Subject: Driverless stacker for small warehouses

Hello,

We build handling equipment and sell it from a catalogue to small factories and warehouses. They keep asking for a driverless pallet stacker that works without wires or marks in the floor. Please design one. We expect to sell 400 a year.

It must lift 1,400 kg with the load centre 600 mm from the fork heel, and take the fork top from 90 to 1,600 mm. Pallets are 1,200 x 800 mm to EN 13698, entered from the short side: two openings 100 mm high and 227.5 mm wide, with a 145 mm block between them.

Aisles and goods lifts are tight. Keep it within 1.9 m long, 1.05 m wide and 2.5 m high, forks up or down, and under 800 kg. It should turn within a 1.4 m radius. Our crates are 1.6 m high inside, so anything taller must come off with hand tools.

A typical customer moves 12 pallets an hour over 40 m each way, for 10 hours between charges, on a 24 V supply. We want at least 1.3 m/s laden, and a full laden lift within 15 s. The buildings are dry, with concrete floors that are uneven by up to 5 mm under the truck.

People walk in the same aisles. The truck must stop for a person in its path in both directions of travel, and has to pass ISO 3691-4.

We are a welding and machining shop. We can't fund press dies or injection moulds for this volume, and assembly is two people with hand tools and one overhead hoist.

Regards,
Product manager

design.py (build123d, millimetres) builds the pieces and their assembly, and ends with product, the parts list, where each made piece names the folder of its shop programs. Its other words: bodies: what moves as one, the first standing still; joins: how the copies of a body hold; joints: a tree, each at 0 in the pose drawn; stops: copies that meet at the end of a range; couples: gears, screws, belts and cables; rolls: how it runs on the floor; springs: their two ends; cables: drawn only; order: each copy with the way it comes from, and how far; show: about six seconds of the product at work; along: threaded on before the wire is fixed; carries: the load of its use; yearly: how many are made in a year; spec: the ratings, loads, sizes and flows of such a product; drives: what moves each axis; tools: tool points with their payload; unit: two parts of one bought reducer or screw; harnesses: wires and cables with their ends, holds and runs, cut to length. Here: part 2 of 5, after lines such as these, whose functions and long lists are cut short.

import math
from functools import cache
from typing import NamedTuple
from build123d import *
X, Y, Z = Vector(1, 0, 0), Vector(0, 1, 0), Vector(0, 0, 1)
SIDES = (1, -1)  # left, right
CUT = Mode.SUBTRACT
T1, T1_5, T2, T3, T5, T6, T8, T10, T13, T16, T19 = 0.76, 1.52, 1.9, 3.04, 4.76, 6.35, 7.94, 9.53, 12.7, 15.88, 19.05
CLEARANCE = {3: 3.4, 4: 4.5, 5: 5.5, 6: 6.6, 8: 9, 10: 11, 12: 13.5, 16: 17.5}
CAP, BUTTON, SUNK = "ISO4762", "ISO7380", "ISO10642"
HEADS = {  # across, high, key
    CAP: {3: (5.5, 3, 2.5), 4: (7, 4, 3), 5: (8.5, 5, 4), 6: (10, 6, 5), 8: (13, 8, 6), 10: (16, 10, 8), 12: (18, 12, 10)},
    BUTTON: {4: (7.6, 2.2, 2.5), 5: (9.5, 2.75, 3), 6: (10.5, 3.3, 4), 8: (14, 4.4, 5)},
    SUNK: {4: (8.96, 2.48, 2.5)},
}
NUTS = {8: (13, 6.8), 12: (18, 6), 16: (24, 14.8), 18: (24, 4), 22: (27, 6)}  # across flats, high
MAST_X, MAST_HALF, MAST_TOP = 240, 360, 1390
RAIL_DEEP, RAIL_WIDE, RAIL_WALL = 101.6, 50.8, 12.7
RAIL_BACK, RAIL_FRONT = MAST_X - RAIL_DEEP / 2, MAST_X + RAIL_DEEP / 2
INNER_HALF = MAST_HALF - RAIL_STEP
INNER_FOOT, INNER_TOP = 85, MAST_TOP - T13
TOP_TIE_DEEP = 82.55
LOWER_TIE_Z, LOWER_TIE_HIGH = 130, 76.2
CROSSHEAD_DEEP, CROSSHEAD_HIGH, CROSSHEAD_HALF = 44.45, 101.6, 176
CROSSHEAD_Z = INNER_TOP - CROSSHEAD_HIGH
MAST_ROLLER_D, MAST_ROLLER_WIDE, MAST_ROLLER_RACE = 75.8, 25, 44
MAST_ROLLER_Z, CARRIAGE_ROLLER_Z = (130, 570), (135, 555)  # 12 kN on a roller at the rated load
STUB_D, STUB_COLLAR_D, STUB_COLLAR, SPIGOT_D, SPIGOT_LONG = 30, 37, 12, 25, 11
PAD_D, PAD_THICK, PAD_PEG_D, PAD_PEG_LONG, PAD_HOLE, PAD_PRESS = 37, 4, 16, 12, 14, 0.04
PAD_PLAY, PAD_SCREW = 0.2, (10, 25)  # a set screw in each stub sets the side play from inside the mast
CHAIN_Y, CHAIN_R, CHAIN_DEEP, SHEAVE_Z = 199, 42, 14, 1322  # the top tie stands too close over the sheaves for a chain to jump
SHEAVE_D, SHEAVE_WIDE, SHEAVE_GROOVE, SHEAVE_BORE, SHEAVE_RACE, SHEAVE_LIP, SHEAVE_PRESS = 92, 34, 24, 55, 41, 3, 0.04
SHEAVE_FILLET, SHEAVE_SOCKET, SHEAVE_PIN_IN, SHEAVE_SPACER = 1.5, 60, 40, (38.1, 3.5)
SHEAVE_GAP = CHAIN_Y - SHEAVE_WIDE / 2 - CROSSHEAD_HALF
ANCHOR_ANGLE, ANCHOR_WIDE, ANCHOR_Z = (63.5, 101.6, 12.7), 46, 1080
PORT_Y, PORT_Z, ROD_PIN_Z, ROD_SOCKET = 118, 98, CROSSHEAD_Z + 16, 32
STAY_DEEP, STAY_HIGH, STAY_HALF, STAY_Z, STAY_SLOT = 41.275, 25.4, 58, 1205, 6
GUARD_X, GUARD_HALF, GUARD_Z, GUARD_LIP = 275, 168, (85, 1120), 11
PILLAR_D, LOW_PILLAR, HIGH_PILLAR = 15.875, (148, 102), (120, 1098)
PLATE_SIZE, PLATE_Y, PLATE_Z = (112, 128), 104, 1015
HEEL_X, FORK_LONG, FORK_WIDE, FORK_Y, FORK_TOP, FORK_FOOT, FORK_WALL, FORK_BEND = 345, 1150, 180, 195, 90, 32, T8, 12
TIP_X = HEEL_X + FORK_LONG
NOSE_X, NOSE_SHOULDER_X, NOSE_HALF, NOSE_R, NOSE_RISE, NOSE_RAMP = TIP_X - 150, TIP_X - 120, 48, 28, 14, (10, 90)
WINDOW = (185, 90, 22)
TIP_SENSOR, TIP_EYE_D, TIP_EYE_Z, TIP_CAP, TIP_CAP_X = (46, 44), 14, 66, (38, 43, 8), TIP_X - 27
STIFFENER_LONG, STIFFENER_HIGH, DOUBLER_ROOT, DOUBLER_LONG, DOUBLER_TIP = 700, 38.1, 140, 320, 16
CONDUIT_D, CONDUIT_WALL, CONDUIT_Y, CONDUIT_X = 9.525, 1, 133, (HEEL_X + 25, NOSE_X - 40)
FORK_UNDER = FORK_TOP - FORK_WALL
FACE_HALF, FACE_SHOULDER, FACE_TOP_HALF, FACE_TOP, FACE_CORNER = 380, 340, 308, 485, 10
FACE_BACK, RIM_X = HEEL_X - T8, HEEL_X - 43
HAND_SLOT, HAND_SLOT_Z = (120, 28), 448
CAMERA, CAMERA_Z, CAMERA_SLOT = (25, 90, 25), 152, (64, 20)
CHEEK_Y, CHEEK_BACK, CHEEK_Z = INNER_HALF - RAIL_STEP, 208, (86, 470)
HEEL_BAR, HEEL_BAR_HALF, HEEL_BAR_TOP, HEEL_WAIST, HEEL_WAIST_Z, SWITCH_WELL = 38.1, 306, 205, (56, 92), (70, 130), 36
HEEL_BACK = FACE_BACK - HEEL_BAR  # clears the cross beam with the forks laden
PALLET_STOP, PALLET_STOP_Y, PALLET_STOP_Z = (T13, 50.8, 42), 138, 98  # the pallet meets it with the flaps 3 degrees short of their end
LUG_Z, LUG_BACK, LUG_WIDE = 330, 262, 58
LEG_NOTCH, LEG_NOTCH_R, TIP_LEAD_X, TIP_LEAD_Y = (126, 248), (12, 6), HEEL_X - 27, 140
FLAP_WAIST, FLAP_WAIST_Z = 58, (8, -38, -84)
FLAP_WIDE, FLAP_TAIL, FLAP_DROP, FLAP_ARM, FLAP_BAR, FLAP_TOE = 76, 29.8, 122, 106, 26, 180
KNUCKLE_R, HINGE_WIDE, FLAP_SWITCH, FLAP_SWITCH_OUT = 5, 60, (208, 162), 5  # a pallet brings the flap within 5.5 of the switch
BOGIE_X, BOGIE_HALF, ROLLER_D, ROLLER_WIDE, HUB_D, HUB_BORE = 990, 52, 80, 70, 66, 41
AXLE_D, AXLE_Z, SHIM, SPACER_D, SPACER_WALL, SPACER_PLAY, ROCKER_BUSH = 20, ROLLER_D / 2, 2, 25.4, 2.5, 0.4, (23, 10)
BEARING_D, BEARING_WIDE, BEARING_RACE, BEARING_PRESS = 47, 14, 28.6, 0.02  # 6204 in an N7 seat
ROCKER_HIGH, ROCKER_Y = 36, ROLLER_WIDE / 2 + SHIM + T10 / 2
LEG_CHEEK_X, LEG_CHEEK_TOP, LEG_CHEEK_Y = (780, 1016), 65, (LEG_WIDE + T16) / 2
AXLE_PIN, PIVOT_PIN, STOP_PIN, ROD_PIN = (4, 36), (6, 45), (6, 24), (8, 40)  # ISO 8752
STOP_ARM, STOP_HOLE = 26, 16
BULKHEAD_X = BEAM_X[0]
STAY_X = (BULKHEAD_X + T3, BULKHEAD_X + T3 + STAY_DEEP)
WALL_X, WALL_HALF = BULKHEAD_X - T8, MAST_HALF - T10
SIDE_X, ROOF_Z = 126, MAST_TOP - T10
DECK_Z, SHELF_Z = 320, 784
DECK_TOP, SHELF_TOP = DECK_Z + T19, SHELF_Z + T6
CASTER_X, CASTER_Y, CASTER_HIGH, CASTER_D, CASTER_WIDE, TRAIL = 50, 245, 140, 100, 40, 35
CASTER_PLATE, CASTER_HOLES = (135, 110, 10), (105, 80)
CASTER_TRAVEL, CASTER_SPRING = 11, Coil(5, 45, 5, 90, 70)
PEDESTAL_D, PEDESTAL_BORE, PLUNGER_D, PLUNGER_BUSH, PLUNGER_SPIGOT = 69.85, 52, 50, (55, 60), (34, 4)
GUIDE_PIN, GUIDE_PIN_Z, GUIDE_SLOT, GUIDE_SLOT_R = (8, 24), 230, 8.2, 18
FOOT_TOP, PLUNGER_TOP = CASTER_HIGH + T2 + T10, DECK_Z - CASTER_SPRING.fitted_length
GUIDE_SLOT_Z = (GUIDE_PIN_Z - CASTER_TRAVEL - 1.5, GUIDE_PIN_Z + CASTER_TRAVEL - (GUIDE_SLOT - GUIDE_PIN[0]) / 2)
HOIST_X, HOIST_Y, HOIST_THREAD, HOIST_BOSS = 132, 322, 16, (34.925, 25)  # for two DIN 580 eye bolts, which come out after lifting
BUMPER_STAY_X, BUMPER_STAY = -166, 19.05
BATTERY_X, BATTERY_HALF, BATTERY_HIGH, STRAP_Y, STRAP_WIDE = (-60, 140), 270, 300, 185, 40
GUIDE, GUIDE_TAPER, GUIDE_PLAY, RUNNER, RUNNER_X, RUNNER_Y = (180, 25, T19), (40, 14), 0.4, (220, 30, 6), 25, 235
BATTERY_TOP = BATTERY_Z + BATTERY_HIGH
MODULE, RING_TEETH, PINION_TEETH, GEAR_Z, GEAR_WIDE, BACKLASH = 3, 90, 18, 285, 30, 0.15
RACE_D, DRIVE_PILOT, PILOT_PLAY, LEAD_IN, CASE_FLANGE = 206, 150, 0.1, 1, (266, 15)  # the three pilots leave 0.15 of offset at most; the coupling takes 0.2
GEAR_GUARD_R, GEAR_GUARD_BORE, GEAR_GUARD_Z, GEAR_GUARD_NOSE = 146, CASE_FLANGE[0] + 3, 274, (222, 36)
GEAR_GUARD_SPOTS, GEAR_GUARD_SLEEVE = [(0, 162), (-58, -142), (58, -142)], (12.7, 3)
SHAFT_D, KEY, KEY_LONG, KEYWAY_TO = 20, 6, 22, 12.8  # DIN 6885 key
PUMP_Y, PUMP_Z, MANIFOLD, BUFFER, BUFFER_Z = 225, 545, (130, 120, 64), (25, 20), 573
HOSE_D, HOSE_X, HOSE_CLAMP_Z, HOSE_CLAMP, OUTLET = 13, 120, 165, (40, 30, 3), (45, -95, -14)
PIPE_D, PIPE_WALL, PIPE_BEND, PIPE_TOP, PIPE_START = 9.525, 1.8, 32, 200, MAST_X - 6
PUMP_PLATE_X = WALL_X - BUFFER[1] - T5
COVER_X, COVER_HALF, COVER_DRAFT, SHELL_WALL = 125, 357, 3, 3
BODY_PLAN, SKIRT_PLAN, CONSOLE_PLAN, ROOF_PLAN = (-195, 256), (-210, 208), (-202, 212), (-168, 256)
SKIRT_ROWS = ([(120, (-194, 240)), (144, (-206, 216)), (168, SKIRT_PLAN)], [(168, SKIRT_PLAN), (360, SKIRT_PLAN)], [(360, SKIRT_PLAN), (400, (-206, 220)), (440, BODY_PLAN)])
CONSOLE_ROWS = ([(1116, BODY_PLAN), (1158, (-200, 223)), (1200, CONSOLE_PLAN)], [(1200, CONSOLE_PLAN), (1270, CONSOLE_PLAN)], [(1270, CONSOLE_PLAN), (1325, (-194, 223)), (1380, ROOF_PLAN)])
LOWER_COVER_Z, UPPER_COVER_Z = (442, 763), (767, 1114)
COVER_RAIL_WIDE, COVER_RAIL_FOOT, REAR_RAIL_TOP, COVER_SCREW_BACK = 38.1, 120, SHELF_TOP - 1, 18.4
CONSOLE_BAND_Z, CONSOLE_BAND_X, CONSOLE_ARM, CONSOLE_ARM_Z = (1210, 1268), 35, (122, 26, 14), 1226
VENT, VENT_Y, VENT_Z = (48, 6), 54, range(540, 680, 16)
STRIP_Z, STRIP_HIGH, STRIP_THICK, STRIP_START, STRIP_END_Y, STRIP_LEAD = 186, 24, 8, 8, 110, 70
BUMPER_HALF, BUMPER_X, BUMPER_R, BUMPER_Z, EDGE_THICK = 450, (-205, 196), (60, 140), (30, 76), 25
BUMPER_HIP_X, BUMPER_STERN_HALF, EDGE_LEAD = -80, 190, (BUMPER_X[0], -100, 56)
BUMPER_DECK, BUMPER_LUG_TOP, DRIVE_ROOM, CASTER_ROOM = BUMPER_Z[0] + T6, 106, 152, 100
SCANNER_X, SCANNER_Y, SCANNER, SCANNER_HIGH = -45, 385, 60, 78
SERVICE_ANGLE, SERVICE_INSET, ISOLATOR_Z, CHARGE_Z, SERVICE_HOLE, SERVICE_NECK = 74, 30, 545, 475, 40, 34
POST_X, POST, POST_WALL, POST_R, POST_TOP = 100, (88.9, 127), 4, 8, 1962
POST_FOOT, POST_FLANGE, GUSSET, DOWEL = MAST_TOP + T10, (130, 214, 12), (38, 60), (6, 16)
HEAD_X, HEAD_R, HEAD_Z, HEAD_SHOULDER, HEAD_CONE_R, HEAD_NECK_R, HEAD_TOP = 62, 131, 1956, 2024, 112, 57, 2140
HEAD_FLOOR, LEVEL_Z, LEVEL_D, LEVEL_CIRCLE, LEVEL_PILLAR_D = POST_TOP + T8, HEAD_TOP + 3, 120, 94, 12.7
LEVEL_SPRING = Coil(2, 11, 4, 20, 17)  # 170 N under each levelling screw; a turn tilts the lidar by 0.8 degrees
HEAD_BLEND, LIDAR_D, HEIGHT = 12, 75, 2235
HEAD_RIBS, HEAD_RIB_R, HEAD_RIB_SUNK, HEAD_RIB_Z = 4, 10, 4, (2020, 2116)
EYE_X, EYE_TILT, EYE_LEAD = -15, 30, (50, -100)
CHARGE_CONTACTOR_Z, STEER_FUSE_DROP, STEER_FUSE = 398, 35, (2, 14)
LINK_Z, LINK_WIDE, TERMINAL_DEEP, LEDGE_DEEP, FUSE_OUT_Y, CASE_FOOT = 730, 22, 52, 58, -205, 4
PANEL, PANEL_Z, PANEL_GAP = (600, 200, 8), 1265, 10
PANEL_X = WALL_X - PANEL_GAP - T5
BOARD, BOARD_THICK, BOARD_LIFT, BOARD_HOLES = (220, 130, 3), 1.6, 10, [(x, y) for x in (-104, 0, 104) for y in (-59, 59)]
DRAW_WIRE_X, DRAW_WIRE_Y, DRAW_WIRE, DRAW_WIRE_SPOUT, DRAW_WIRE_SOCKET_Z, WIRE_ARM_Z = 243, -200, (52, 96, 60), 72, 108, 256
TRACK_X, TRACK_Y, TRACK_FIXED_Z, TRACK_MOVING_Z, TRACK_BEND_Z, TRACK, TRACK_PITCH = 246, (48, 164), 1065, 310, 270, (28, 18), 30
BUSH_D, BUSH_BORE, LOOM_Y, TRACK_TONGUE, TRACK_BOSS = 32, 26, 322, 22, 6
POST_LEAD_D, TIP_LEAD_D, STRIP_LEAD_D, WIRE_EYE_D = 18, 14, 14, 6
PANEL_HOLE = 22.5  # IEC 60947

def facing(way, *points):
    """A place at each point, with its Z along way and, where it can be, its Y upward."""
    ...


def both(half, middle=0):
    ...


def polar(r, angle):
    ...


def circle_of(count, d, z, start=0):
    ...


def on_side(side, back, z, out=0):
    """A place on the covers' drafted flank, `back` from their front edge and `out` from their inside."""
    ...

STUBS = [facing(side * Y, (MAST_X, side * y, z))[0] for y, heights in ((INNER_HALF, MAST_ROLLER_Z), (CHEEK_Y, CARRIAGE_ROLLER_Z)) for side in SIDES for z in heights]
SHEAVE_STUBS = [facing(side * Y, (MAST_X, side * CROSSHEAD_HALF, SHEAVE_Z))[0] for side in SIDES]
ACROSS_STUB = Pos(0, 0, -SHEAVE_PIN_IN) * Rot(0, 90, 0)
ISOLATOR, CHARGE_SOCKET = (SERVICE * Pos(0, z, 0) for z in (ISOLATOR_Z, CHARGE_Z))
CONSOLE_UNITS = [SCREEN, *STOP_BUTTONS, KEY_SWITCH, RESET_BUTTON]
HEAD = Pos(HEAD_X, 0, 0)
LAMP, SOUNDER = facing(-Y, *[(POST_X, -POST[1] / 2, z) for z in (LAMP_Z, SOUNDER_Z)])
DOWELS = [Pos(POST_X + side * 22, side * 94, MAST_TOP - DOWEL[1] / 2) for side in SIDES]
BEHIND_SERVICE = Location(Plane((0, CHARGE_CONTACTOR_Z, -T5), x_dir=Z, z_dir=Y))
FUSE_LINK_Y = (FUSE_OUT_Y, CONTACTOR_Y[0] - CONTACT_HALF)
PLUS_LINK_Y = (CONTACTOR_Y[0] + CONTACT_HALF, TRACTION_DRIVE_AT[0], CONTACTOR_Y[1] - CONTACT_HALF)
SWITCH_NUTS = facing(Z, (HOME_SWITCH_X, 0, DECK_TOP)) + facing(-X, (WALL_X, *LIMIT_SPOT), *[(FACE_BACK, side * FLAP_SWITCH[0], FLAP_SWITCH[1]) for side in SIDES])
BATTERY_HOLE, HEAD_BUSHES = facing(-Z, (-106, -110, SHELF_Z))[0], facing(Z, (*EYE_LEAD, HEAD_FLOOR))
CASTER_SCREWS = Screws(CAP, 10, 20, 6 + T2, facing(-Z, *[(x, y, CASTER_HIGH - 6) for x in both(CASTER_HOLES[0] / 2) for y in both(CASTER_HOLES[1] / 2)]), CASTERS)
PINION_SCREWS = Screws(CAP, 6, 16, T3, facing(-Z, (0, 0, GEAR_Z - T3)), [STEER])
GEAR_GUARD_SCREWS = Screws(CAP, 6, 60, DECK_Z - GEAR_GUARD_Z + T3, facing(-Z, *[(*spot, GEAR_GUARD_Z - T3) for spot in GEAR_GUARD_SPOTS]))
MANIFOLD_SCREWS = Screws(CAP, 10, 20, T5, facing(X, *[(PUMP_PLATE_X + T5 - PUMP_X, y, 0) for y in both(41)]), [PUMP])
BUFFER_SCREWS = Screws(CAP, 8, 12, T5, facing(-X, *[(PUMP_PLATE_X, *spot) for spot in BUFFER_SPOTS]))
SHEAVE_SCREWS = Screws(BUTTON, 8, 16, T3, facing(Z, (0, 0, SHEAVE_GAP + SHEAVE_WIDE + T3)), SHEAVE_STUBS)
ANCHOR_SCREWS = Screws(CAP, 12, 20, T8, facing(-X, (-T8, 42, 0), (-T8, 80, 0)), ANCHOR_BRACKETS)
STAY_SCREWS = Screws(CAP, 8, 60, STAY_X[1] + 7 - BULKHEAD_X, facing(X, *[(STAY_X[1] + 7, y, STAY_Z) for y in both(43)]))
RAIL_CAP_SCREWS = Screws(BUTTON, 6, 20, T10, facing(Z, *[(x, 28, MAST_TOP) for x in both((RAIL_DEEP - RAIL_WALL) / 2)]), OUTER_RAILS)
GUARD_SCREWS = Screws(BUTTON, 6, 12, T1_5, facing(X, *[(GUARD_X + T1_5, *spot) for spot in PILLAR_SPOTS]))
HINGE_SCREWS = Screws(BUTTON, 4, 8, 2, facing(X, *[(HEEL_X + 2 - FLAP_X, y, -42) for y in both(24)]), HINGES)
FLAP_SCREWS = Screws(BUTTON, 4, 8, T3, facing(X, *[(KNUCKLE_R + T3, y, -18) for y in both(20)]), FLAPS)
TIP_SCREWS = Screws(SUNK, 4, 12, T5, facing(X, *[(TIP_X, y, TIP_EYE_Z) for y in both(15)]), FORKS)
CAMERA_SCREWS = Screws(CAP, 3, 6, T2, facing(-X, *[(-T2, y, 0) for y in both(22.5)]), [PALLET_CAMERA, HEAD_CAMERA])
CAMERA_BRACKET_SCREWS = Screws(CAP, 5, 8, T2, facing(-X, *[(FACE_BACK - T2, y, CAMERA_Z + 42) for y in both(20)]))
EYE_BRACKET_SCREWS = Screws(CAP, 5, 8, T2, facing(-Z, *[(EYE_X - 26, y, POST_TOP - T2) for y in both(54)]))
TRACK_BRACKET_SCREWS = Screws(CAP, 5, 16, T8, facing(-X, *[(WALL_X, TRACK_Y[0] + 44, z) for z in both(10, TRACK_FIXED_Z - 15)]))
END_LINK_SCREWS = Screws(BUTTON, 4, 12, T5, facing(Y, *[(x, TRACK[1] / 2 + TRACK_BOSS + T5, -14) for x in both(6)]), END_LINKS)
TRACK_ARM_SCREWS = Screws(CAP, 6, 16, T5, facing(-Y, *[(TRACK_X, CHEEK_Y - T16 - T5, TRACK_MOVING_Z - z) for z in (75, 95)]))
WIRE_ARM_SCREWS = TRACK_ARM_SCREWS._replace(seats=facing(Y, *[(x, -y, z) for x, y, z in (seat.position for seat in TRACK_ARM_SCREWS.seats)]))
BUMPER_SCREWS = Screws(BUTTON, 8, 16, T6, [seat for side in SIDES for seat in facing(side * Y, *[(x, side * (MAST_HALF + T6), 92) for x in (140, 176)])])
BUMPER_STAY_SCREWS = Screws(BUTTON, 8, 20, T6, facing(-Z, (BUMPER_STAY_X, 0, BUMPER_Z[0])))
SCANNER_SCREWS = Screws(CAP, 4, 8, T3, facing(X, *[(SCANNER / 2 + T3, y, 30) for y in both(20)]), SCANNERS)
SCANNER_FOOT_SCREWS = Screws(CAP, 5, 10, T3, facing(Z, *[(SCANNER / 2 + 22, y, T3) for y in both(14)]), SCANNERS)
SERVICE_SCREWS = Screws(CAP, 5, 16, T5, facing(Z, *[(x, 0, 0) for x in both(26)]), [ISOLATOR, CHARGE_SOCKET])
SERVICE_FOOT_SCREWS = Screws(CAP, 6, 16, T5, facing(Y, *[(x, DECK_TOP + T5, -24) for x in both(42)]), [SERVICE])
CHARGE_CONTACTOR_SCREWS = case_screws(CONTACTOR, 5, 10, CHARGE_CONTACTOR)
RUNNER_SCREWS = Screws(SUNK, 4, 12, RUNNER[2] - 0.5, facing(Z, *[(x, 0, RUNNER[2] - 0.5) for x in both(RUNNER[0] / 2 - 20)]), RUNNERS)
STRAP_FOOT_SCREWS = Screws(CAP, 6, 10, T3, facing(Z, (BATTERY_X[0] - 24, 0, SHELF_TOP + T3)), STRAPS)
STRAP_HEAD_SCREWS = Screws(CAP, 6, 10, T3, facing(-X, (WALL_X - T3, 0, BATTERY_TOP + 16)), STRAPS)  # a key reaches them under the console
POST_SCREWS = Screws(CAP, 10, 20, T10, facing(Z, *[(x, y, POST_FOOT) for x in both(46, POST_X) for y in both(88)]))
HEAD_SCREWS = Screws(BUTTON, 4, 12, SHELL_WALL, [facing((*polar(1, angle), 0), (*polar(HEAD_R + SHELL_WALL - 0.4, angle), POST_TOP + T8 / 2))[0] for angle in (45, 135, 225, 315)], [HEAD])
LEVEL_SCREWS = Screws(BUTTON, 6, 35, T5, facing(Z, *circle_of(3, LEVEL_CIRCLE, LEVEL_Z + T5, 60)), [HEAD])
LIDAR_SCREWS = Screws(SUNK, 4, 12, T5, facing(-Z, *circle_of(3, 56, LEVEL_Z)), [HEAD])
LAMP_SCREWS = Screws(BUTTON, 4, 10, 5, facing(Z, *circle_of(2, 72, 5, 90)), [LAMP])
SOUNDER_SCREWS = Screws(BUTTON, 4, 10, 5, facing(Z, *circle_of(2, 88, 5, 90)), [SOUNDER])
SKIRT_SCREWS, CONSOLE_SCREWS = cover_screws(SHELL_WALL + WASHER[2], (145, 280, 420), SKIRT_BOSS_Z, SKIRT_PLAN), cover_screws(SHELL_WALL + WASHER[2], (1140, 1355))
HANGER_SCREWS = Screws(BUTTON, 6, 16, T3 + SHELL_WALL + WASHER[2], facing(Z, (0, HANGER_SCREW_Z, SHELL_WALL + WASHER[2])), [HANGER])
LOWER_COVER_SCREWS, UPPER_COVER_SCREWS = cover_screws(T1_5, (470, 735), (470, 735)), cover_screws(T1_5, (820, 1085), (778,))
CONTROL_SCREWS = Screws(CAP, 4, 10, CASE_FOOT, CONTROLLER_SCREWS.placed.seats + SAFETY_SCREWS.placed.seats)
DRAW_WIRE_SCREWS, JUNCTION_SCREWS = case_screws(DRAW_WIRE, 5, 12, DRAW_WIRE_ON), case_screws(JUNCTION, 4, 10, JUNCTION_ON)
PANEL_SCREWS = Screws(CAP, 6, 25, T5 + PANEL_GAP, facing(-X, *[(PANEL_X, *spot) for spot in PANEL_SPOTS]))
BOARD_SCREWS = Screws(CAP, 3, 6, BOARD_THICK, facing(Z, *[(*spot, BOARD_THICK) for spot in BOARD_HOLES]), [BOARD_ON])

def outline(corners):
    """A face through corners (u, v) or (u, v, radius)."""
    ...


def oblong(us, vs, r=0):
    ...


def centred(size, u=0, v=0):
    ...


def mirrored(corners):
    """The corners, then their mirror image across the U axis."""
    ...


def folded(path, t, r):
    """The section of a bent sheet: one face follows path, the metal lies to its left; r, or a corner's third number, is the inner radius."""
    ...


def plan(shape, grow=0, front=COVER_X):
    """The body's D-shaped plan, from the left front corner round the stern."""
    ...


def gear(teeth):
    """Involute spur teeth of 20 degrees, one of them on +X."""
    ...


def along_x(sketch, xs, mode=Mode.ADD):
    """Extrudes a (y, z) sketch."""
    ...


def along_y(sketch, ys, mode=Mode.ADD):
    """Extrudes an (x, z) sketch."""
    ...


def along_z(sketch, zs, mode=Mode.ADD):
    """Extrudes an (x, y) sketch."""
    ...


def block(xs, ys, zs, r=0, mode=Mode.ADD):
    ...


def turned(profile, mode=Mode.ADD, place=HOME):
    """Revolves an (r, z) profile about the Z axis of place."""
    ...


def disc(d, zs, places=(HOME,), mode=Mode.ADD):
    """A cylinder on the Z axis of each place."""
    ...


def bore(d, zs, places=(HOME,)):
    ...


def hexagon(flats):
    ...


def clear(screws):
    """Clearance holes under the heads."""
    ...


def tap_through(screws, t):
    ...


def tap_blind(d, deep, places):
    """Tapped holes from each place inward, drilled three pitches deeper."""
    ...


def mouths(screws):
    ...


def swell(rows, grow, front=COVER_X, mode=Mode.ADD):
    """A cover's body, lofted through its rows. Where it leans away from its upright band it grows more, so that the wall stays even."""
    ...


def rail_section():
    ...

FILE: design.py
def plunger_end(z, way):
    """A spigot and its shoulder, from the end inward: the upper one centres the spring, the lower one is welded into the foot."""
    r, spigot, end = (PLUNGER_D - 0.06) / 2, PLUNGER_SPIGOT[0] / 2, z + way * PLUNGER_SPIGOT[1]
    return [(spigot - LEAD_IN, end), (spigot, end - way * LEAD_IN), (spigot, z), (r - LEAD_IN, z), (r, z - way * LEAD_IN)]


def make_caster_plunger():
    low, high = GUIDE_SLOT_Z
    with BuildPart() as plunger:
        turned([(0, PLUNGER_TOP + PLUNGER_SPIGOT[1]), *plunger_end(PLUNGER_TOP, 1), *plunger_end(FOOT_TOP, -1)[::-1], (0, FOOT_TOP - PLUNGER_SPIGOT[1])])
        with BuildSketch(Plane.YZ.offset(-GUIDE_SLOT_R)):
            with Locations((0, (low + high) / 2)):
                SlotCenterToCenter(high - low, GUIDE_SLOT, rotation=90)
        extrude(amount=-PLUNGER_D / 2, mode=CUT)
    return plunger.part


def make_pedestal_foot():
    with BuildPart() as foot:
        along_z(centred(CASTER_PLATE), (FOOT_TOP - T10, FOOT_TOP))
        bore(PLUNGER_SPIGOT[0] + 0.4, (FOOT_TOP - T10, FOOT_TOP))
        tap_through(CASTER_SCREWS, T10)
    return foot.part


def make_caster_shim():
    with BuildPart() as shim:
        along_z(centred(CASTER_PLATE), (CASTER_HIGH, CASTER_HIGH + T2))
        clear(CASTER_SCREWS)
    return shim.part


def make_bumper_stay():
    with BuildPart() as stay:
        along_z(centred((BUMPER_STAY, BUMPER_STAY), BUMPER_STAY_X), (BUMPER_DECK, DECK_Z))
        tap_blind(BUMPER_STAY_SCREWS.d, 18, mouths(BUMPER_STAY_SCREWS))
    return stay.part


def make_cover_rail():
    heights = sorted({round(seat.position.Z) for screws in (SKIRT_SCREWS, LOWER_COVER_SCREWS, UPPER_COVER_SCREWS, CONSOLE_SCREWS) for seat in screws.seats if seat.position.X > 0})
    with BuildPart() as rail:
        block(both(COVER_RAIL_WIDE / 2), (COVER_RAIL_FOOT, ROOF_Z), (-T6, 0))
        bore(SKIRT_SCREWS.d, (-T6, 0), [Pos(0, z, 0) for z in heights])
    return rail.part


def make_rear_rail():
    with BuildPart() as rail:
        block((BODY_PLAN[0], BODY_PLAN[0] + T6), both(COVER_RAIL_WIDE / 2), (DECK_Z, REAR_RAIL_TOP))
        tap_through(LOWER_COVER_SCREWS, T6)
        tap_through(UPPER_COVER_SCREWS, T6)
    return rail.part


def make_battery_guide():
    (long, wide, high), (run, flare) = GUIDE, GUIDE_TAPER
    with BuildPart() as guide:
        along_z(outline([(0, flare), (run, 0), (long, 0), (long, wide), (0, wide, 8)]), both(high / 2))
    return guide.part


def make_battery_stop():
    with BuildPart() as stop:
        block((BATTERY_X[1], BATTERY_X[1] + T13), both(75), (SHELF_TOP, SHELF_TOP + T19))
    return stop.part


def make_battery_runner():
    with BuildPart() as runner:
        along_z(centred((*RUNNER[:2], 8)), (0, RUNNER[2]))
        clear(RUNNER_SCREWS)
    return runner.part


# Load rollers

def make_rocker():
    with BuildPart() as rocker:
        with BuildSketch(Plane.XZ):
            SlotCenterToCenter(2 * BOGIE_HALF + 8, ROCKER_HIGH)
            Circle(ROCKER_BUSH[0] / 2, mode=CUT)
            with GridLocations(2 * BOGIE_HALF, 0, 2, 1):
                Circle(AXLE_D / 2, mode=CUT)
            with Locations((-STOP_ARM, 0)):
                Circle(STOP_HOLE / 2, mode=CUT)
        extrude(amount=T10 / 2, both=True)
        bore(AXLE_PIN[0], both(ROCKER_HIGH), [Pos(x, 0, 0) for x in both(BOGIE_HALF)])
    return rocker.part


def pin_profile(d, half):
    return [(0, -half), (d / 2 - 1, -half), (d / 2, 1 - half), (d / 2, half - 1), (d / 2 - 1, half), (0, half)]


def make_roller_axle():
    with BuildPart() as axle:
        turned(pin_profile(AXLE_D - 0.01, ROCKER_Y + T10 / 2))  # g6 in the standing inner rings
        bore(AXLE_PIN[0], both(AXLE_D), facing(Y, *[(0, 0, z) for z in both(ROCKER_Y)]))
    return axle.part


def make_rocker_pivot():
    with BuildPart() as pivot:
        turned(pin_profile(AXLE_D - 0.08, LEG_CHEEK_Y + T16 / 2))
        bore(PIVOT_PIN[0], both(AXLE_D), facing(Y, *[(0, 0, z) for z in both(LEG_CHEEK_Y)]))
    return pivot.part


def make_roller_hub():
    end, floor, seat = ROLLER_WIDE / 2, ROLLER_WIDE / 2 - BEARING_WIDE, (BEARING_D - BEARING_PRESS) / 2
    with BuildPart() as hub:
        turned(mirrored([(HUB_BORE / 2, floor), (seat, floor), (seat, end - 0.8), (seat + 0.8, end), (HUB_D / 2, end)]))
    return hub.part


def make_roller_tyre():
    end = ROLLER_WIDE / 2
    with BuildPart() as tyre:
        turned(mirrored([(HUB_D / 2, end), (ROLLER_D / 2, end, 3)]))
    return tyre.part


def make_ring(inside, outside, wide):
    with BuildPart() as ring:
        with BuildSketch():
            Circle(outside / 2)
            Circle(inside / 2, mode=CUT)
        extrude(amount=wide)
    return ring.part


def make_spring(coil):
    return make_ring(coil.outer - 2 * coil.wire, coil.outer, coil.fitted_length)


def make_caster_spring():
    return make_spring(CASTER_SPRING)


def make_levelling_spring():
    return make_spring(LEVEL_SPRING)


def make_bearing_spacer():
    return make_ring(SPACER_D - 2 * SPACER_WALL, SPACER_D, ROLLER_WIDE - 2 * BEARING_WIDE - SPACER_PLAY)


# Steering

def make_steering_pinion():
    r, tip = SHAFT_D / 2, MODULE * (PINION_TEETH + 2) / 2
    with BuildPart() as pinion:
        along_z(gear(PINION_TEETH), (0, GEAR_WIDE))
        turned([(0, 0), (r + 0.5, 0), (r, 0.5), (r, GEAR_WIDE - 0.5), (r + 0.5, GEAR_WIDE), (0, GEAR_WIDE)], CUT)
        turned([(tip - MODULE, 0), (tip + 1, 0), (tip + 1, MODULE + 1)], CUT)  # leads the teeth into mesh
        block((0, KEYWAY_TO), both(KEY / 2), (0, GEAR_WIDE), mode=CUT)
    return pinion.part


def make_pinion_washer():
    return make_ring(CLEARANCE[PINION_SCREWS.d], 30, T3)


def gear_guard_corners(grow=0):
    """Round the slewing ring and out round the pinion."""
    r, (tip, nose) = GEAR_GUARD_R, GEAR_GUARD_NOSE
    bend = r - 10 + grow
    return [(-r, r, bend), (-r, -r / 2, bend), (0, -tip, nose + grow), (r, -r / 2, bend), (r, r, bend)]


def make_gear_guard():
    with BuildPart() as guard:
        along_z(folded([(-1, GEAR_GUARD_R), *gear_guard_corners(), (1, GEAR_GUARD_R)], T3, T3), (GEAR_GUARD_Z, DECK_Z))
    return guard.part


def make_gear_guard_floor():
    zs = (GEAR_GUARD_Z - T3, GEAR_GUARD_Z)
    with BuildPart() as floor:
        along_z(outline(gear_guard_corners(T3)), zs)
        along_z(centred((18, 36, 8), 0, GEAR_GUARD_SPOTS[0][1] - 8), zs)
        bore(GEAR_GUARD_BORE, zs)
        clear(GEAR_GUARD_SCREWS)
    return floor.part


def make_gear_guard_sleeve():
    d, wall = GEAR_GUARD_SLEEVE
    return make_ring(d - 2 * wall, d, DECK_Z - GEAR_GUARD_Z)


# Inner mast

def make_inner_rail():
    with BuildPart() as rail:
        along_z(rail_section(), (INNER_FOOT, INNER_TOP))
        bore(SPIGOT_D, (0, RAIL_WALL), facing(Y, *[(0, 0, z) for z in MAST_ROLLER_Z]))
    return rail.part


def make_top_tie():
    with BuildPart() as tie:
        block((RAIL_FRONT - TOP_TIE_DEEP, RAIL_FRONT), both(INNER_HALF), (INNER_TOP, MAST_TOP))
    return tie.part


def make_lower_tie():
    with BuildPart() as tie:
        block((RAIL_BACK, RAIL_BACK + RAIL_WALL), both(INNER_HALF - RAIL_WIDE), (LOWER_TIE_Z, LOWER_TIE_Z + LOWER_TIE_HIGH))
    return tie.part


def make_crosshead():
    with BuildPart() as head:
        block(both(CROSSHEAD_DEEP / 2, MAST_X), both(CROSSHEAD_HALF), (CROSSHEAD_Z, INNER_TOP))
        for stub in SHEAVE_STUBS:  # each socket ends in the drill's point
            turned([(0, 0), (STUB_D / 2, 0), (STUB_D / 2, -SHEAVE_SOCKET), (0, -SHEAVE_SOCKET - STUB_D / 2 * math.tan(math.radians(31)))], CUT, stub)
        bore(ROD_PIN[0], both(CROSSHEAD_DEEP), [stub * ACROSS_STUB for stub in SHEAVE_STUBS])
        bore(SPIGOT_D, (0, ROD_SOCKET), [Pos(MAST_X, 0, CROSSHEAD_Z)])
        bore(ROD_PIN[0], both(CROSSHEAD_DEEP), facing(X, (MAST_X, 0, ROD_PIN_Z)))
    return head.part


def stub_profile():
    """Weld spigot, collar and k6 bearing seat."""
    spigot, collar, seat, end = SPIGOT_D / 2 - 0.1, STUB_COLLAR_D / 2, STUB_D / 2 + 0.005, STUB_COLLAR + MAST_ROLLER_WIDE
    return [(0, -SPIGOT_LONG), (spigot - 1, -SPIGOT_LONG), (spigot, 1 - SPIGOT_LONG), (spigot, 0), (collar, 0), (collar, STUB_COLLAR), (seat, STUB_COLLAR), (seat, end - 1), (seat - 1, end), (0, end)]


def make_roller_stub():
    with BuildPart() as stub:
        turned(stub_profile())
        bore(PAD_SCREW[0], (-SPIGOT_LONG, STUB_COLLAR + MAST_ROLLER_WIDE))
        bore(PAD_PEG_D, (-PAD_HOLE, 0), [Pos(0, 0, STUB_COLLAR + MAST_ROLLER_WIDE)])
    return stub.part


def make_thrust_pad():
    peg, r = PAD_PEG_D / 2 + PAD_PRESS, PAD_D / 2
    with BuildPart() as pad:
        turned([(0, -PAD_PEG_LONG), (peg - 1, -PAD_PEG_LONG), (peg, 1 - PAD_PEG_LONG), (peg, 0), (r, 0), (r, PAD_THICK - 1), (r - 1, PAD_THICK), (0, PAD_THICK)])
    return pad.part


def make_pad_shim():
    """Spreads the set screw's push over the pad's peg."""
    with BuildPart() as shim:
        disc(PAD_PEG_D - 0.4, (0, T2))
    return shim.part


def sheave_stub_profile():
    """A plain pin without shoulder or weld, 130 MPa in bending at the rated load: k6 under the bearing, a slip fit in the crosshead."""
    seat, shank, end = STUB_D / 2 + 0.005, STUB_D / 2 - 0.025, SHEAVE_GAP + SHEAVE_WIDE
    return [(seat - 1, end), (seat, end - 1), (seat, SHEAVE_GAP), (shank, SHEAVE_GAP - 2), (shank, 1 - SHEAVE_SOCKET), (shank - 1, -SHEAVE_SOCKET)]


def make_sheave_stub():
    with BuildPart() as stub:
        turned([(0, SHEAVE_GAP + SHEAVE_WIDE), *sheave_stub_profile(), (0, -SHEAVE_SOCKET)])
        tap_blind(SHEAVE_SCREWS.d, 16, mouths(SHEAVE_SCREWS))
        bore(ROD_PIN[0], both(STUB_D), [ACROSS_STUB])
    return stub.part


def make_sheave_spacer():
    d, wall = SHEAVE_SPACER
    return make_ring(d - 2 * wall, d, SHEAVE_GAP)


def make_sheave():
    seat, tread, rim, cheek = (SHEAVE_BORE - SHEAVE_PRESS) / 2, CHAIN_R - CHAIN_DEEP / 2, SHEAVE_D / 2, (SHEAVE_WIDE - SHEAVE_GROOVE) / 2
    with BuildPart() as sheave:  # for a leaf chain of 15.875 mm pitch
        turned([(seat - 2, -SHEAVE_LIP), (rim - 1, -SHEAVE_LIP), (rim, 1 - SHEAVE_LIP), (rim, SHEAVE_WIDE - 1), (rim - 1, SHEAVE_WIDE), (seat + 1, SHEAVE_WIDE), (seat, SHEAVE_WIDE - 1), (seat, 0), (seat - 2, 0)])
        turned([(tread, cheek, SHEAVE_FILLET), (rim, cheek), (rim, cheek + SHEAVE_GROOVE), (tread, cheek + SHEAVE_GROOVE, SHEAVE_FILLET)], CUT)
    return sheave.part


def make_sheave_washer():
    return make_ring(CLEARANCE[SHEAVE_SCREWS.d], STUB_COLLAR_D, T3)


# Fixed parts of the mast

def make_anchor_bracket():
    deep, high, wall = ANCHOR_ANGLE
    with BuildPart() as bracket:
        along_z(outline([(0, 0), (deep, 0), (deep, wall), (wall, wall), (wall, high), (0, high)]), both(ANCHOR_WIDE / 2))
        bore(CLEARANCE[16], (0, wall), facing(Y, (MAST_X - CHAIN_R - BULKHEAD_X, 0, 0)))
        tap_through(ANCHOR_SCREWS, wall)
    return bracket.part


def stay_layer(xs):
    with BuildPart() as layer:
        block(xs, both(STAY_HALF), both(STAY_HIGH / 2, STAY_Z))
        clear(STAY_SCREWS)
    return layer.part


def make_cylinder_stay():
    return stay_layer(STAY_X)


def make_stay_shim():
    """Picked so that the cylinder stands parallel to the rails; the slots in its ear set it sideways."""
    return stay_layer((BULKHEAD_X, STAY_X[0]))


def make_rail_cap():
    with BuildPart() as cap:
        block(both(RAIL_DEEP / 2 - 0.3), (0, RAIL_WIDE), (ROOF_Z, MAST_TOP), 3)
        clear(RAIL_CAP_SCREWS)
    return cap.part


def make_guard():
    front = GUARD_X + T1_5
    with BuildPart() as guard:
        along_z(folded(mirrored([(front - GUARD_LIP, -GUARD_HALF), (front, -GUARD_HALF)]), T1_5, T1_5), GUARD_Z)
        clear(GUARD_SCREWS)
    return guard.part


def make_guard_pillar():
    long = GUARD_X - BULKHEAD_X
    with BuildPart() as pillar:
        disc(PILLAR_D, (0, long))
        tap_blind(GUARD_SCREWS.d, 15, facing(-Z, (0, 0, 0)) + facing(Z, (0, 0, long)))
    return pillar.part


def make_rating_plate():
    with BuildPart() as plate:
        along_z(centred((*PLATE_SIZE, 4)), (0, T1))
    return plate.part


def make_track_bracket():
    y = TRACK_Y[0] + TRACK[1] / 2 + TRACK_BOSS
    with BuildPart() as bracket:
        along_z(folded([(BULKHEAD_X, y + 42), (BULKHEAD_X, y), (TRACK_X + TRACK[0] / 2, y)], T5, T5), (TRACK_FIXED_Z - 35, TRACK_FIXED_Z + 5))
        tap_through(TRACK_BRACKET_SCREWS, T5)
        clear(END_LINK_SCREWS.placed)
    return bracket.part


def make_track_arm():
    y, cheek = TRACK_Y[1] + TRACK[1] / 2 + TRACK_BOSS, CHEEK_Y - T16 - T5
    with BuildPart() as arm:
        along_x(folded([(y, TRACK_MOVING_Z + 5), (y, TRACK_MOVING_Z - 50), (cheek, TRACK_MOVING_Z - 50), (cheek, TRACK_MOVING_Z - 107)], T5, T5), both(TRACK[0] / 2, TRACK_X))
        clear(TRACK_ARM_SCREWS)
        clear(END_LINK_SCREWS.placed)
    return arm.part


def make_wire_arm():
    cheek = T16 - CHEEK_Y + T5
    with BuildPart() as arm:
        along_x(folded([(cheek, TRACK_MOVING_Z - 107), (cheek, WIRE_ARM_Z), (DRAW_WIRE_Y + 12, WIRE_ARM_Z)], T5, T5), both(TRACK[0] / 2, TRACK_X))
        clear(WIRE_ARM_SCREWS)
        bore(WIRE_EYE_D, (0, T5), [Pos(DRAW_WIRE_X, DRAW_WIRE_Y, WIRE_ARM_Z)])
    return arm.part


def make_lift_pipe():
    """Turns the corner from the cylinder's port, so that the hose hangs straight."""
    with BuildPart() as pipe:
        with BuildLine():
            FilletPolyline((PIPE_START, PORT_Y, PORT_Z), (HOSE_X, PORT_Y, PORT_Z), (HOSE_X, PORT_Y, PIPE_TOP), radius=PIPE_BEND)
        with BuildSketch(Plane((PIPE_START, PORT_Y, PORT_Z), z_dir=-X)):
            Circle(PIPE_D / 2)
            Circle(PIPE_D / 2 - PIPE_WALL, mode=CUT)
        sweep()
    return pipe.part


# Carriage and forks

def face_corners(r):
    half = [(FACE_HALF, FORK_FOOT), (FACE_HALF, FACE_SHOULDER, r), (FACE_TOP_HALF, FACE_TOP, r)]
    return half + [(-y, *rest) for y, *rest in reversed(half)]


def leg_notches():
    (inner, outer), (inner_r, outer_r) = LEG_NOTCH, LEG_NOTCH_R
    for side in SIDES:
        along_x(outline([(side * inner, 0), (side * outer, 0), (side * outer, FORK_UNDER, outer_r), (side * inner, FORK_UNDER, inner_r)]), (HEEL_BACK, HEEL_X), CUT)


def make_face_plate():
    with BuildPart() as plate:
        along_x(outline(face_corners(FACE_CORNER + T6)), (FACE_BACK, HEEL_X))
        leg_notches()
        with BuildSketch(Plane.YZ.offset(FACE_BACK)):
            with Locations((0, HAND_SLOT_Z)):
                SlotOverall(*HAND_SLOT)
            with Locations((0, CAMERA_Z)):
                SlotOverall(*CAMERA_SLOT)
        extrude(amount=T8, mode=CUT)
        bore(18, (-T8, 0), SWITCH_NUTS[2:])
        for screws in (HINGE_SCREWS, CAMERA_BRACKET_SCREWS, JUNCTION_SCREWS):
            tap_through(screws.placed, T8)
    return plate.part


def make_carriage_rim():
    with BuildPart() as rim:
        along_x(folded(face_corners(FACE_CORNER), T6, FACE_CORNER), (RIM_X, FACE_BACK))
    return rim.part


def make_carriage_cheek():
    (low, high), top = CHEEK_Z, CARRIAGE_ROLLER_Z[1] + 35
    with BuildPart() as cheek:
        along_y(outline([(CHEEK_BACK, low, 25), (HEEL_BACK, low), (HEEL_BACK, HEEL_BAR_TOP), (FACE_BACK, HEEL_BAR_TOP), (FACE_BACK, high), (RAIL_FRONT, high, 12), (2 * MAST_X - CHEEK_BACK, top, 25), (CHEEK_BACK, top, 25)]), (CHEEK_Y - T16, CHEEK_Y))
        bore(SPIGOT_D, (-T16, 0), STUBS[4:6])
        tap_through(TRACK_ARM_SCREWS, T16)
    return cheek.part


def make_heel_bar():
    """Backs both forks in one piece, so that no weld lies at a notch: 130 MPa there at the rated load, and 170 at the forks' weld toes."""
    thick = (HEEL_BACK, FACE_BACK)
    with BuildPart() as bar:
        along_x(oblong(both(HEEL_BAR_HALF), (FORK_FOOT, HEEL_BAR_TOP), 8), thick)
        leg_notches()
        for half, zs in zip(HEEL_WAIST, ((0, HEEL_WAIST_Z[0]), (HEEL_WAIST_Z[1], FACE_TOP))):  # the camera lies in the upper one
            along_x(oblong(both(half), zs, 25), thick, CUT)
        bore(SWITCH_WELL, (0, HEEL_BAR), SWITCH_NUTS[2:])
        bore(TIP_LEAD_D, (FORK_FOOT, HEEL_BAR_TOP), [Pos(TIP_LEAD_X, y, 0) for y in both(TIP_LEAD_Y)])  # for the tip sensors' leads
    return bar.part


def make_pallet_stop():
    thick, wide, high = PALLET_STOP
    with BuildPart() as stop:
        block((HEEL_X, HEEL_X + thick), both(wide / 2), (PALLET_STOP_Z, PALLET_STOP_Z + high))
    return stop.part


def make_chain_lug():
    outer = CHEEK_Y - T16 - CHAIN_Y
    with BuildPart() as lug:
        along_z(outline([(LUG_BACK, outer - LUG_WIDE, 12), (FACE_BACK, outer - LUG_WIDE), (FACE_BACK, outer), (LUG_BACK, outer)]), both(T19 / 2))
        bore(CLEARANCE[16], both(T19), [Pos(MAST_X + CHAIN_R, 0, 0)])
    return lug.part


def make_fork():
    half = FORK_WIDE / 2
    with BuildPart() as fork:  # enters the 100 mm openings of an EN 13698 pallet
        along_x(folded([(half, FORK_FOOT), (half, FORK_TOP), (-half, FORK_TOP), (-half, FORK_FOOT)], FORK_WALL, FORK_BEND), (HEEL_X, NOSE_X))
        along_z(centred(WINDOW, BOGIE_X), (FORK_UNDER, FORK_TOP), CUT)
    return fork.part


def make_fork_stiffener():
    with BuildPart() as bar:
        block((HEEL_X, HEEL_X + STIFFENER_LONG), both(T13 / 2), (FORK_FOOT, FORK_FOOT + STIFFENER_HIGH))
    return bar.part


def make_fork_doubler():
    """Stands in line with the carriage's cheek, where the heel bears most."""
    tip = HEEL_X + DOUBLER_LONG
    with BuildPart() as doubler:
        along_y(outline([(HEEL_X, FORK_FOOT), (HEEL_X + DOUBLER_ROOT, FORK_FOOT), (tip, FORK_UNDER - DOUBLER_TIP), (tip, FORK_UNDER), (HEEL_X, FORK_UNDER)]), both(T16 / 2))
    return doubler.part


def nose_corners(r):
    """The nose starts flush with the fork's webs, and rounds into its taper."""
    return mirrored([(NOSE_X, -FORK_WIDE / 2), (NOSE_SHOULDER_X, -FORK_WIDE / 2, r), (TIP_X, -NOSE_HALF, r)])


def make_nose_plate():
    with BuildPart() as plate:
        along_z(outline(nose_corners(NOSE_R + T5)), (FORK_TOP - T6, FORK_TOP))
        along_z(centred(TIP_CAP, TIP_CAP_X), (FORK_TOP - T6, FORK_TOP), CUT)
    return plate.part

def make_nose_band():
    corners, (start, end) = nose_corners(NOSE_R), NOSE_RAMP
    with BuildPart() as band:
        along_z(folded(corners, T5, NOSE_R), (FORK_FOOT, FORK_TOP - T6))
        for side in SIDES:  # each cheek rises toward the tip
            root, tip = (Vector(x, side * y, FORK_FOOT) for x, y, _ in corners[1:3])
            way = (tip - root).normalized()
            extrude(Plane(root, x_dir=way, z_dir=way.cross(Z)) * outline([(start, 0), (end + 10, 0), (end + 10, NOSE_RISE), (end, NOSE_RISE)]), 2 * T5, both=True, mode=CUT)
        block((NOSE_SHOULDER_X + end, TIP_X), both(FORK_WIDE / 2), (FORK_FOOT, FORK_FOOT + NOSE_RISE), mode=CUT)
        bore(TIP_EYE_D, (-T5, 0), facing(X, (TIP_X, 0, TIP_EYE_Z)))
        clear(TIP_SCREWS)
    return band.part


def make_conduit():
    return make_ring(CONDUIT_D - 2 * CONDUIT_WALL, CONDUIT_D, CONDUIT_X[1] - CONDUIT_X[0])


def make_pallet_flap():
    half, knee = FLAP_WIDE / 2, FLAP_ARM - FLAP_BAR
    waist = [(y, z, 50) for y, z in zip((half, FLAP_WAIST / 2, half), FLAP_WAIST_Z)]
    corners = [(-half, FLAP_TAIL, 4), *[(-y, z, r) for y, z, r in waist], (-half, -FLAP_DROP, 6), (knee, -FLAP_DROP, 4), (knee, -FLAP_TOE, 6), (FLAP_ARM, -FLAP_TOE, 6),
               (FLAP_ARM, FLAP_BAR - FLAP_DROP, 10), (half, FLAP_BAR - FLAP_DROP, 6), *waist[::-1], (half, FLAP_TAIL, 4)]
    with BuildPart() as flap:
        along_x(outline(corners), (KNUCKLE_R, KNUCKLE_R + T3))
        clear(FLAP_SCREWS)
    return flap.part


def make_camera_bracket():
    back = FACE_BACK - CAMERA[0]
    with BuildPart() as bracket:
        along_y(folded([(back, CAMERA_Z - 14), (back, CAMERA_Z + 22), (FACE_BACK, CAMERA_Z + 22), (FACE_BACK, CAMERA_Z + 52)], T2, T2), both(32))
        clear(CAMERA_SCREWS.placed)
        clear(CAMERA_BRACKET_SCREWS)
    return bracket.part


# Inside the body

def make_pump_plate():
    with BuildPart() as plate:
        along_x(centred((178, 118, 12), PUMP_Y, BUFFER_Z), (PUMP_PLATE_X, PUMP_PLATE_X + T5))
        clear(MANIFOLD_SCREWS.placed)
        clear(BUFFER_SCREWS)
    return plate.part


def make_battery_strap():
    back = BATTERY_X[0]
    with BuildPart() as strap:
        along_y(folded([(back - 38, SHELF_TOP), (back, SHELF_TOP), (back, BATTERY_TOP), (WALL_X, BATTERY_TOP), (WALL_X, BATTERY_TOP + 38)], T3, T3), both(STRAP_WIDE / 2))
        clear(STRAP_FOOT_SCREWS)
        clear(STRAP_HEAD_SCREWS)
    return strap.part


def make_service_bracket():
    with BuildPart() as bracket:
        along_x(folded([(ISOLATOR_Z + 36, 0), (DECK_TOP, 0), (DECK_TOP, -38)], T5, T5), both(52))
        bore(SERVICE_NECK + 1, (-T5, 0), [Pos(0, z, 0) for z in (ISOLATOR_Z, CHARGE_Z)])
        clear(SERVICE_SCREWS._replace(on=[Pos(0, z, 0) for z in (ISOLATOR_Z, CHARGE_Z)]).placed)
        clear(SERVICE_FOOT_SCREWS)
        tap_through(CHARGE_CONTACTOR_SCREWS._replace(on=[BEHIND_SERVICE]).placed, T5)
    return bracket.part


def make_link(studs):
    """A copper bar over M8 studs, insulated between them."""
    with BuildPart() as link:
        with BuildSketch():
            with Locations(((studs[0] + studs[-1]) / 2, 0)):
                SlotCenterToCenter(studs[-1] - studs[0], LINK_WIDE)
            with Locations(*[(x, 0) for x in studs]):
                Circle(CLEARANCE[8] / 2, mode=CUT)
        extrude(amount=T3)
    return link.part


def make_fuse_link():
    return make_link(FUSE_LINK_Y)


def make_plus_link():
    return make_link(PLUS_LINK_Y)


def make_charge_link():
    return make_link((CHARGE_CONTACTOR_Z, CHARGE_Z))


def make_electronics_panel():
    with BuildPart() as panel:
        along_x(centred(PANEL, 0, PANEL_Z), (PANEL_X, PANEL_X + T5))
        clear(PANEL_SCREWS)
        tap_through(CONTROL_SCREWS, T5)
        tap_through(BOARD_SCREWS.placed._replace(grip=BOARD_THICK + BOARD_LIFT), T5)
    return panel.part


def make_interface_board():
    with BuildPart() as board:
        with BuildSketch():
            RectangleRounded(*BOARD)
            with Locations(*BOARD_HOLES):
                Circle(1.6, mode=CUT)
        extrude(amount=BOARD_THICK)
    return board.part


# Covers and bumper

def make_skirt():
    with BuildPart() as skirt:
        swell(SKIRT_ROWS, SHELL_WALL)
        swell(SKIRT_ROWS, 0, COVER_X + 5, CUT)
        clear(SKIRT_SCREWS)
        bore(STRIP_LEAD_D, both(2 * SHELL_WALL), [on_side(side, STRIP_LEAD, STRIP_Z) for side in SIDES])
    return skirt.part


def make_console():
    with BuildPart() as console:
        swell(CONSOLE_ROWS, SHELL_WALL)
        swell(CONSOLE_ROWS, 0, COVER_X + 5, CUT)
        clear(CONSOLE_SCREWS)
        clear(HANGER_SCREWS.placed)
        bore(PANEL_HOLE, both(2 * SHELL_WALL), CONSOLE_UNITS)
    return console.part


def make_console_band():
    """Carries the stop buttons, key and reset behind the console's skin. It is screwed to the roof's hanger, and its ends rest on the arms."""
    with BuildPart() as band:
        along_z(folded([corner[:2] for corner in plan(CONSOLE_PLAN, 0, CONSOLE_BAND_X)], T3, CONSOLE_PLAN[1] - T3), CONSOLE_BAND_Z)
        clear(HANGER_SCREWS.placed)
        bore(PANEL_HOLE + 1, both(3 * T3), CONSOLE_UNITS[1:])
    return band.part


def rolled_cover(zs):
    along_z(folded([corner[:2] for corner in plan(BODY_PLAN, T1_5)], T1_5, BODY_PLAN[1]), zs)


def make_lower_cover():
    with BuildPart() as cover:
        rolled_cover(LOWER_COVER_Z)
        clear(LOWER_COVER_SCREWS)
        bore(SERVICE_HOLE, both(10, SERVICE_INSET), [ISOLATOR, CHARGE_SOCKET])
        with BuildSketch(Plane.YZ.offset(BODY_PLAN[0])):
            with Locations(*[(y, z) for y in both(VENT_Y) for z in VENT_Z]):
                SlotOverall(*VENT)
        extrude(amount=-T1_5, mode=CUT)
    return cover.part


def make_upper_cover():
    with BuildPart() as cover:
        rolled_cover(UPPER_COVER_Z)
        clear(UPPER_COVER_SCREWS)
    return cover.part


def bumper_corners(grow=0):
    """The left hip and stern corners of the rim's outside."""
    return [(BUMPER_HIP_X, BUMPER_HALF, BUMPER_R[0] + grow), (BUMPER_X[0], BUMPER_STERN_HALF, BUMPER_R[1] + grow)]


def make_bumper_plate():
    front = BUMPER_X[1]
    zs = (BUMPER_Z[0], BUMPER_DECK)
    inside = [(-DRIVE_ROOM, DRIVE_ROOM, 60), (CASTER_X - CASTER_ROOM, DRIVE_ROOM, 20), (CASTER_X - CASTER_ROOM, MAST_HALF + 1, CASTER_ROOM), (front, MAST_HALF + 1)]
    with BuildPart() as plate:
        along_z(outline(mirrored(inside + [(front, BUMPER_HALF, 3 * T5), *bumper_corners(T5)])), zs)
        clear(BUMPER_STAY_SCREWS)
        tap_through(SCANNER_FOOT_SCREWS.placed, T6)
    return plate.part


def make_bumper_rim():
    front = BUMPER_X[1]
    with BuildPart() as rim:
        along_z(folded(mirrored([(front, MAST_HALF + 1), (front, BUMPER_HALF), *bumper_corners()]), T5, 2 * T5), (BUMPER_DECK, BUMPER_Z[1]))
        bore(STRIP_LEAD_D, (0, T5), facing(X, EDGE_LEAD))
    return rim.part


def make_bumper_lug():
    with BuildPart() as lug:
        along_y(outline([(SIDE_X + 1, BUMPER_DECK), (RAIL_BACK, BUMPER_DECK), (RAIL_BACK, BUMPER_LUG_TOP, 8), (SIDE_X + 1, BUMPER_LUG_TOP, 8)]), (MAST_HALF, MAST_HALF + T6))
        clear(BUMPER_SCREWS)
    return lug.part


def make_scanner_bracket():
    with BuildPart() as bracket:
        along_y(folded([(SCANNER / 2, 40), (SCANNER / 2, 0), (SCANNER / 2 + 32, 0)], T3, T3), both(SCANNER / 2 - 2))
        clear(SCANNER_SCREWS)
        clear(SCANNER_FOOT_SCREWS)
    return bracket.part


# Post and head

def make_post():
    zs = (POST_FOOT, POST_TOP)
    with BuildPart() as post:
        along_z(centred((*POST, POST_R), POST_X), zs)
        along_z(centred((POST[0] - 2 * POST_WALL, POST[1] - 2 * POST_WALL, POST_R - POST_WALL), POST_X), zs, CUT)
        bore(POST_LEAD_D, (-POST_WALL, 0), [LAMP, SOUNDER])
        tap_through(LAMP_SCREWS.placed, POST_WALL)
        tap_through(SOUNDER_SCREWS.placed, POST_WALL)
    return post.part


def make_post_flange():
    with BuildPart() as flange:
        along_z(centred(POST_FLANGE, POST_X), (MAST_TOP, POST_FOOT))
        along_z(centred((60, 90, 15), POST_X), (MAST_TOP, POST_FOOT), CUT)
        clear(POST_SCREWS)
        bore(DOWEL[0], (0, 2 * DOWEL[1]), DOWELS)
    return flange.part


def make_post_gusset():
    wide, high = GUSSET
    with BuildPart() as gusset:
        along_x(outline([(0, 0), (wide, 0), (wide, 8), (8, high), (0, high)]), both(T6 / 2))
    return gusset.part


def make_head_plate():
    zs = (POST_TOP, HEAD_FLOOR)
    with BuildPart() as plate:
        disc(2 * HEAD_R - 1.8, zs, [HEAD])
        along_z(centred((50, 56, 15), POST_X), zs, CUT)
        bore(BUSH_D, (-T8, 0), HEAD_BUSHES)  # for the camera's lead
        bore(LEVEL_SCREWS.d, zs, [HEAD * Pos(spot) for spot in circle_of(3, LEVEL_CIRCLE, 0, 60)])
        tap_through(EYE_BRACKET_SCREWS, T8)
        tap_blind(HEAD_SCREWS.d, 12, mouths(HEAD_SCREWS.placed))
    return plate.part


def head_path(past=0):
    """The inside of the head shell as (r, z): a drafted band, a shoulder and a cone, each end run on by `past`."""
    draft, cone = math.tan(math.radians(COVER_DRAFT)), (HEAD_CONE_R - HEAD_NECK_R) / (HEAD_TOP - HEAD_SHOULDER - 8)
    return [(HEAD_NECK_R - cone * past, HEAD_TOP + past), (HEAD_CONE_R, HEAD_SHOULDER + 8), (HEAD_R - draft * (HEAD_SHOULDER - HEAD_Z), HEAD_SHOULDER), (HEAD_R + draft * past, HEAD_Z - past)]


def head_form(grow, past, mode=Mode.ADD):
    """The head's solid form, `grow` out from its inside, with round ribs that run down the cone into its shoulder."""
    points = [Vector(*corner) for corner in head_path(past)]
    normals = [Z.cross((b - a).normalized()) for a, b in zip(points, points[1:])]
    neck, shoulder, band, hem = (tuple(point + (a + b) * (grow / (1 + a.dot(b))))[:2] for point, a, b in zip(points, normals[:1] + normals, normals + normals[-1:]))
    turned([(0, neck[1]), (*neck, 6), (*shoulder, HEAD_BLEND + SHELL_WALL - grow), (*band, HEAD_BLEND + grow), hem, (0, hem[1])], mode, Rot(0, 0, 25))
    slope, r = (points[0] - points[1]).normalized(), HEAD_RIB_R + grow
    foot, top = (points[1] + slope * (z - points[1].Y) / slope.Y - normals[0] * HEAD_RIB_SUNK for z in HEAD_RIB_Z)
    rib, long = Location(Plane((foot.X, 0, foot.Y), x_dir=(-slope.Y, 0, slope.X), z_dir=(slope.X, 0, slope.Y))), (top - foot).length
    for k in range(HEAD_RIBS):
        turned([(0, -r), (r, -r, r - 1), (r, long + r, r - 1), (0, long + r)], mode, Rot(0, 0, 360 * k / HEAD_RIBS) * rib)


def make_head_shell():
    with BuildPart() as shell:
        head_form(SHELL_WALL, 6)
        head_form(0, 12, CUT)
        disc(3 * HEAD_R, (HEAD_Z, HEAD_TOP), mode=Mode.INTERSECT)
        clear(HEAD_SCREWS)
    return shell.part


def make_lidar_pillar():
    long = LEVEL_Z - LEVEL_SPRING.fitted_length - HEAD_FLOOR
    with BuildPart() as pillar:
        disc(LEVEL_PILLAR_D, (0, long))
        tap_blind(LEVEL_SCREWS.d, 17, facing(-Z, (0, 0, 0)) + facing(Z, (0, 0, long)))
    return pillar.part


def make_levelling_plate():
    with BuildPart() as plate:
        disc(LEVEL_D, (LEVEL_Z, LEVEL_Z + T5))
        bore(26, (LEVEL_Z, LEVEL_Z + T5))
        clear(LEVEL_SCREWS)
        clear(LIDAR_SCREWS)
    return plate.part


def make_eye_bracket():
    across, down = polar(50, 90 - EYE_TILT)
    with BuildPart() as bracket:
        along_y(folded([(EYE_X - 36, POST_TOP - T2), (EYE_X + T2 * across / down, POST_TOP - T2), (EYE_X + across, POST_TOP - down)], T2, T2), both(62))
        clear(CAMERA_SCREWS.placed)
        clear(EYE_BRACKET_SCREWS)
    return bracket.part


# Bought: standard parts

@cache
def make_screw(standard, d, length):
    across, high, key = HEADS[standard][d]
    r, rim = d / 2, across / 2
    head = {CAP: [(r, 0), (rim, 0), (rim, 0.9 * high), (rim - 0.1 * high, high), (0, high)],
            BUTTON: [(r, 0), (rim, 0), (rim, 0.15 * high), (0.8 * rim, 0.75 * high, 0.6 * rim), (0.4 * rim, high), (0, high)],
            SUNK: [(r, -high), (rim, 0), (0, 0)]}[standard]
    top = head[-1][1]
    with BuildPart() as screw:
        turned([(0, -length), (r - 0.4, -length), (r, 0.4 - length), *head])
        along_z(hexagon(key), (top - 0.55 * high, top), CUT)
    return screw.part


def screwed(screws):
    return [seat * make_screw(*screws[:3]) for seat in screws.placed.seats]


def make_nut(d):
    with BuildPart() as nut:
        along_z(hexagon(NUTS[d][0]), (0, NUTS[d][1]))
        bore(d, (0, NUTS[d][1]))
    return nut.part


def make_set_screw(d, long):
    with BuildPart() as screw:
        turned([(0, -long), (0.35 * d, -long), (d / 2, 0.15 * d - long), (d / 2, 0), (0, 0)])
        along_z(hexagon(d / 2), (-d / 2, 0), CUT)
    return screw.part


def make_grease_nipple():
    with BuildPart() as nipple:
        turned([(0, -5.5), (3, -5.5), (3, 3), (2, 6), (3.25, 8), (2, 10), (0, 10)])
        along_z(hexagon(7), (0, 3))
    return nipple.part


def make_hoist_plug():
    with BuildPart() as plug:
        disc(CLEARANCE[HOIST_THREAD] + 0.4, (-8, 0))
        disc(22, (0, 1.5))
    return plug.part


def make_terminal_cap():
    with BuildPart() as cap:
        turned([(0, 1), (8.5, 1), (8.5, 16, 4), (0, 16)])
        along_z(hexagon(NUTS[8][0] - 0.2), (0, NUTS[8][1]), CUT)
        bore(9, (0, 14.5))
    return cap.part


def make_pin(d, long):
    with BuildPart() as pin:
        turned(pin_profile(d, long / 2))
    return pin.part


def make_spring_pin(d, long):
    with BuildPart() as pin:
        disc(d, both(long / 2))
        bore(0.6 * d, both(long / 2))
    return pin.part
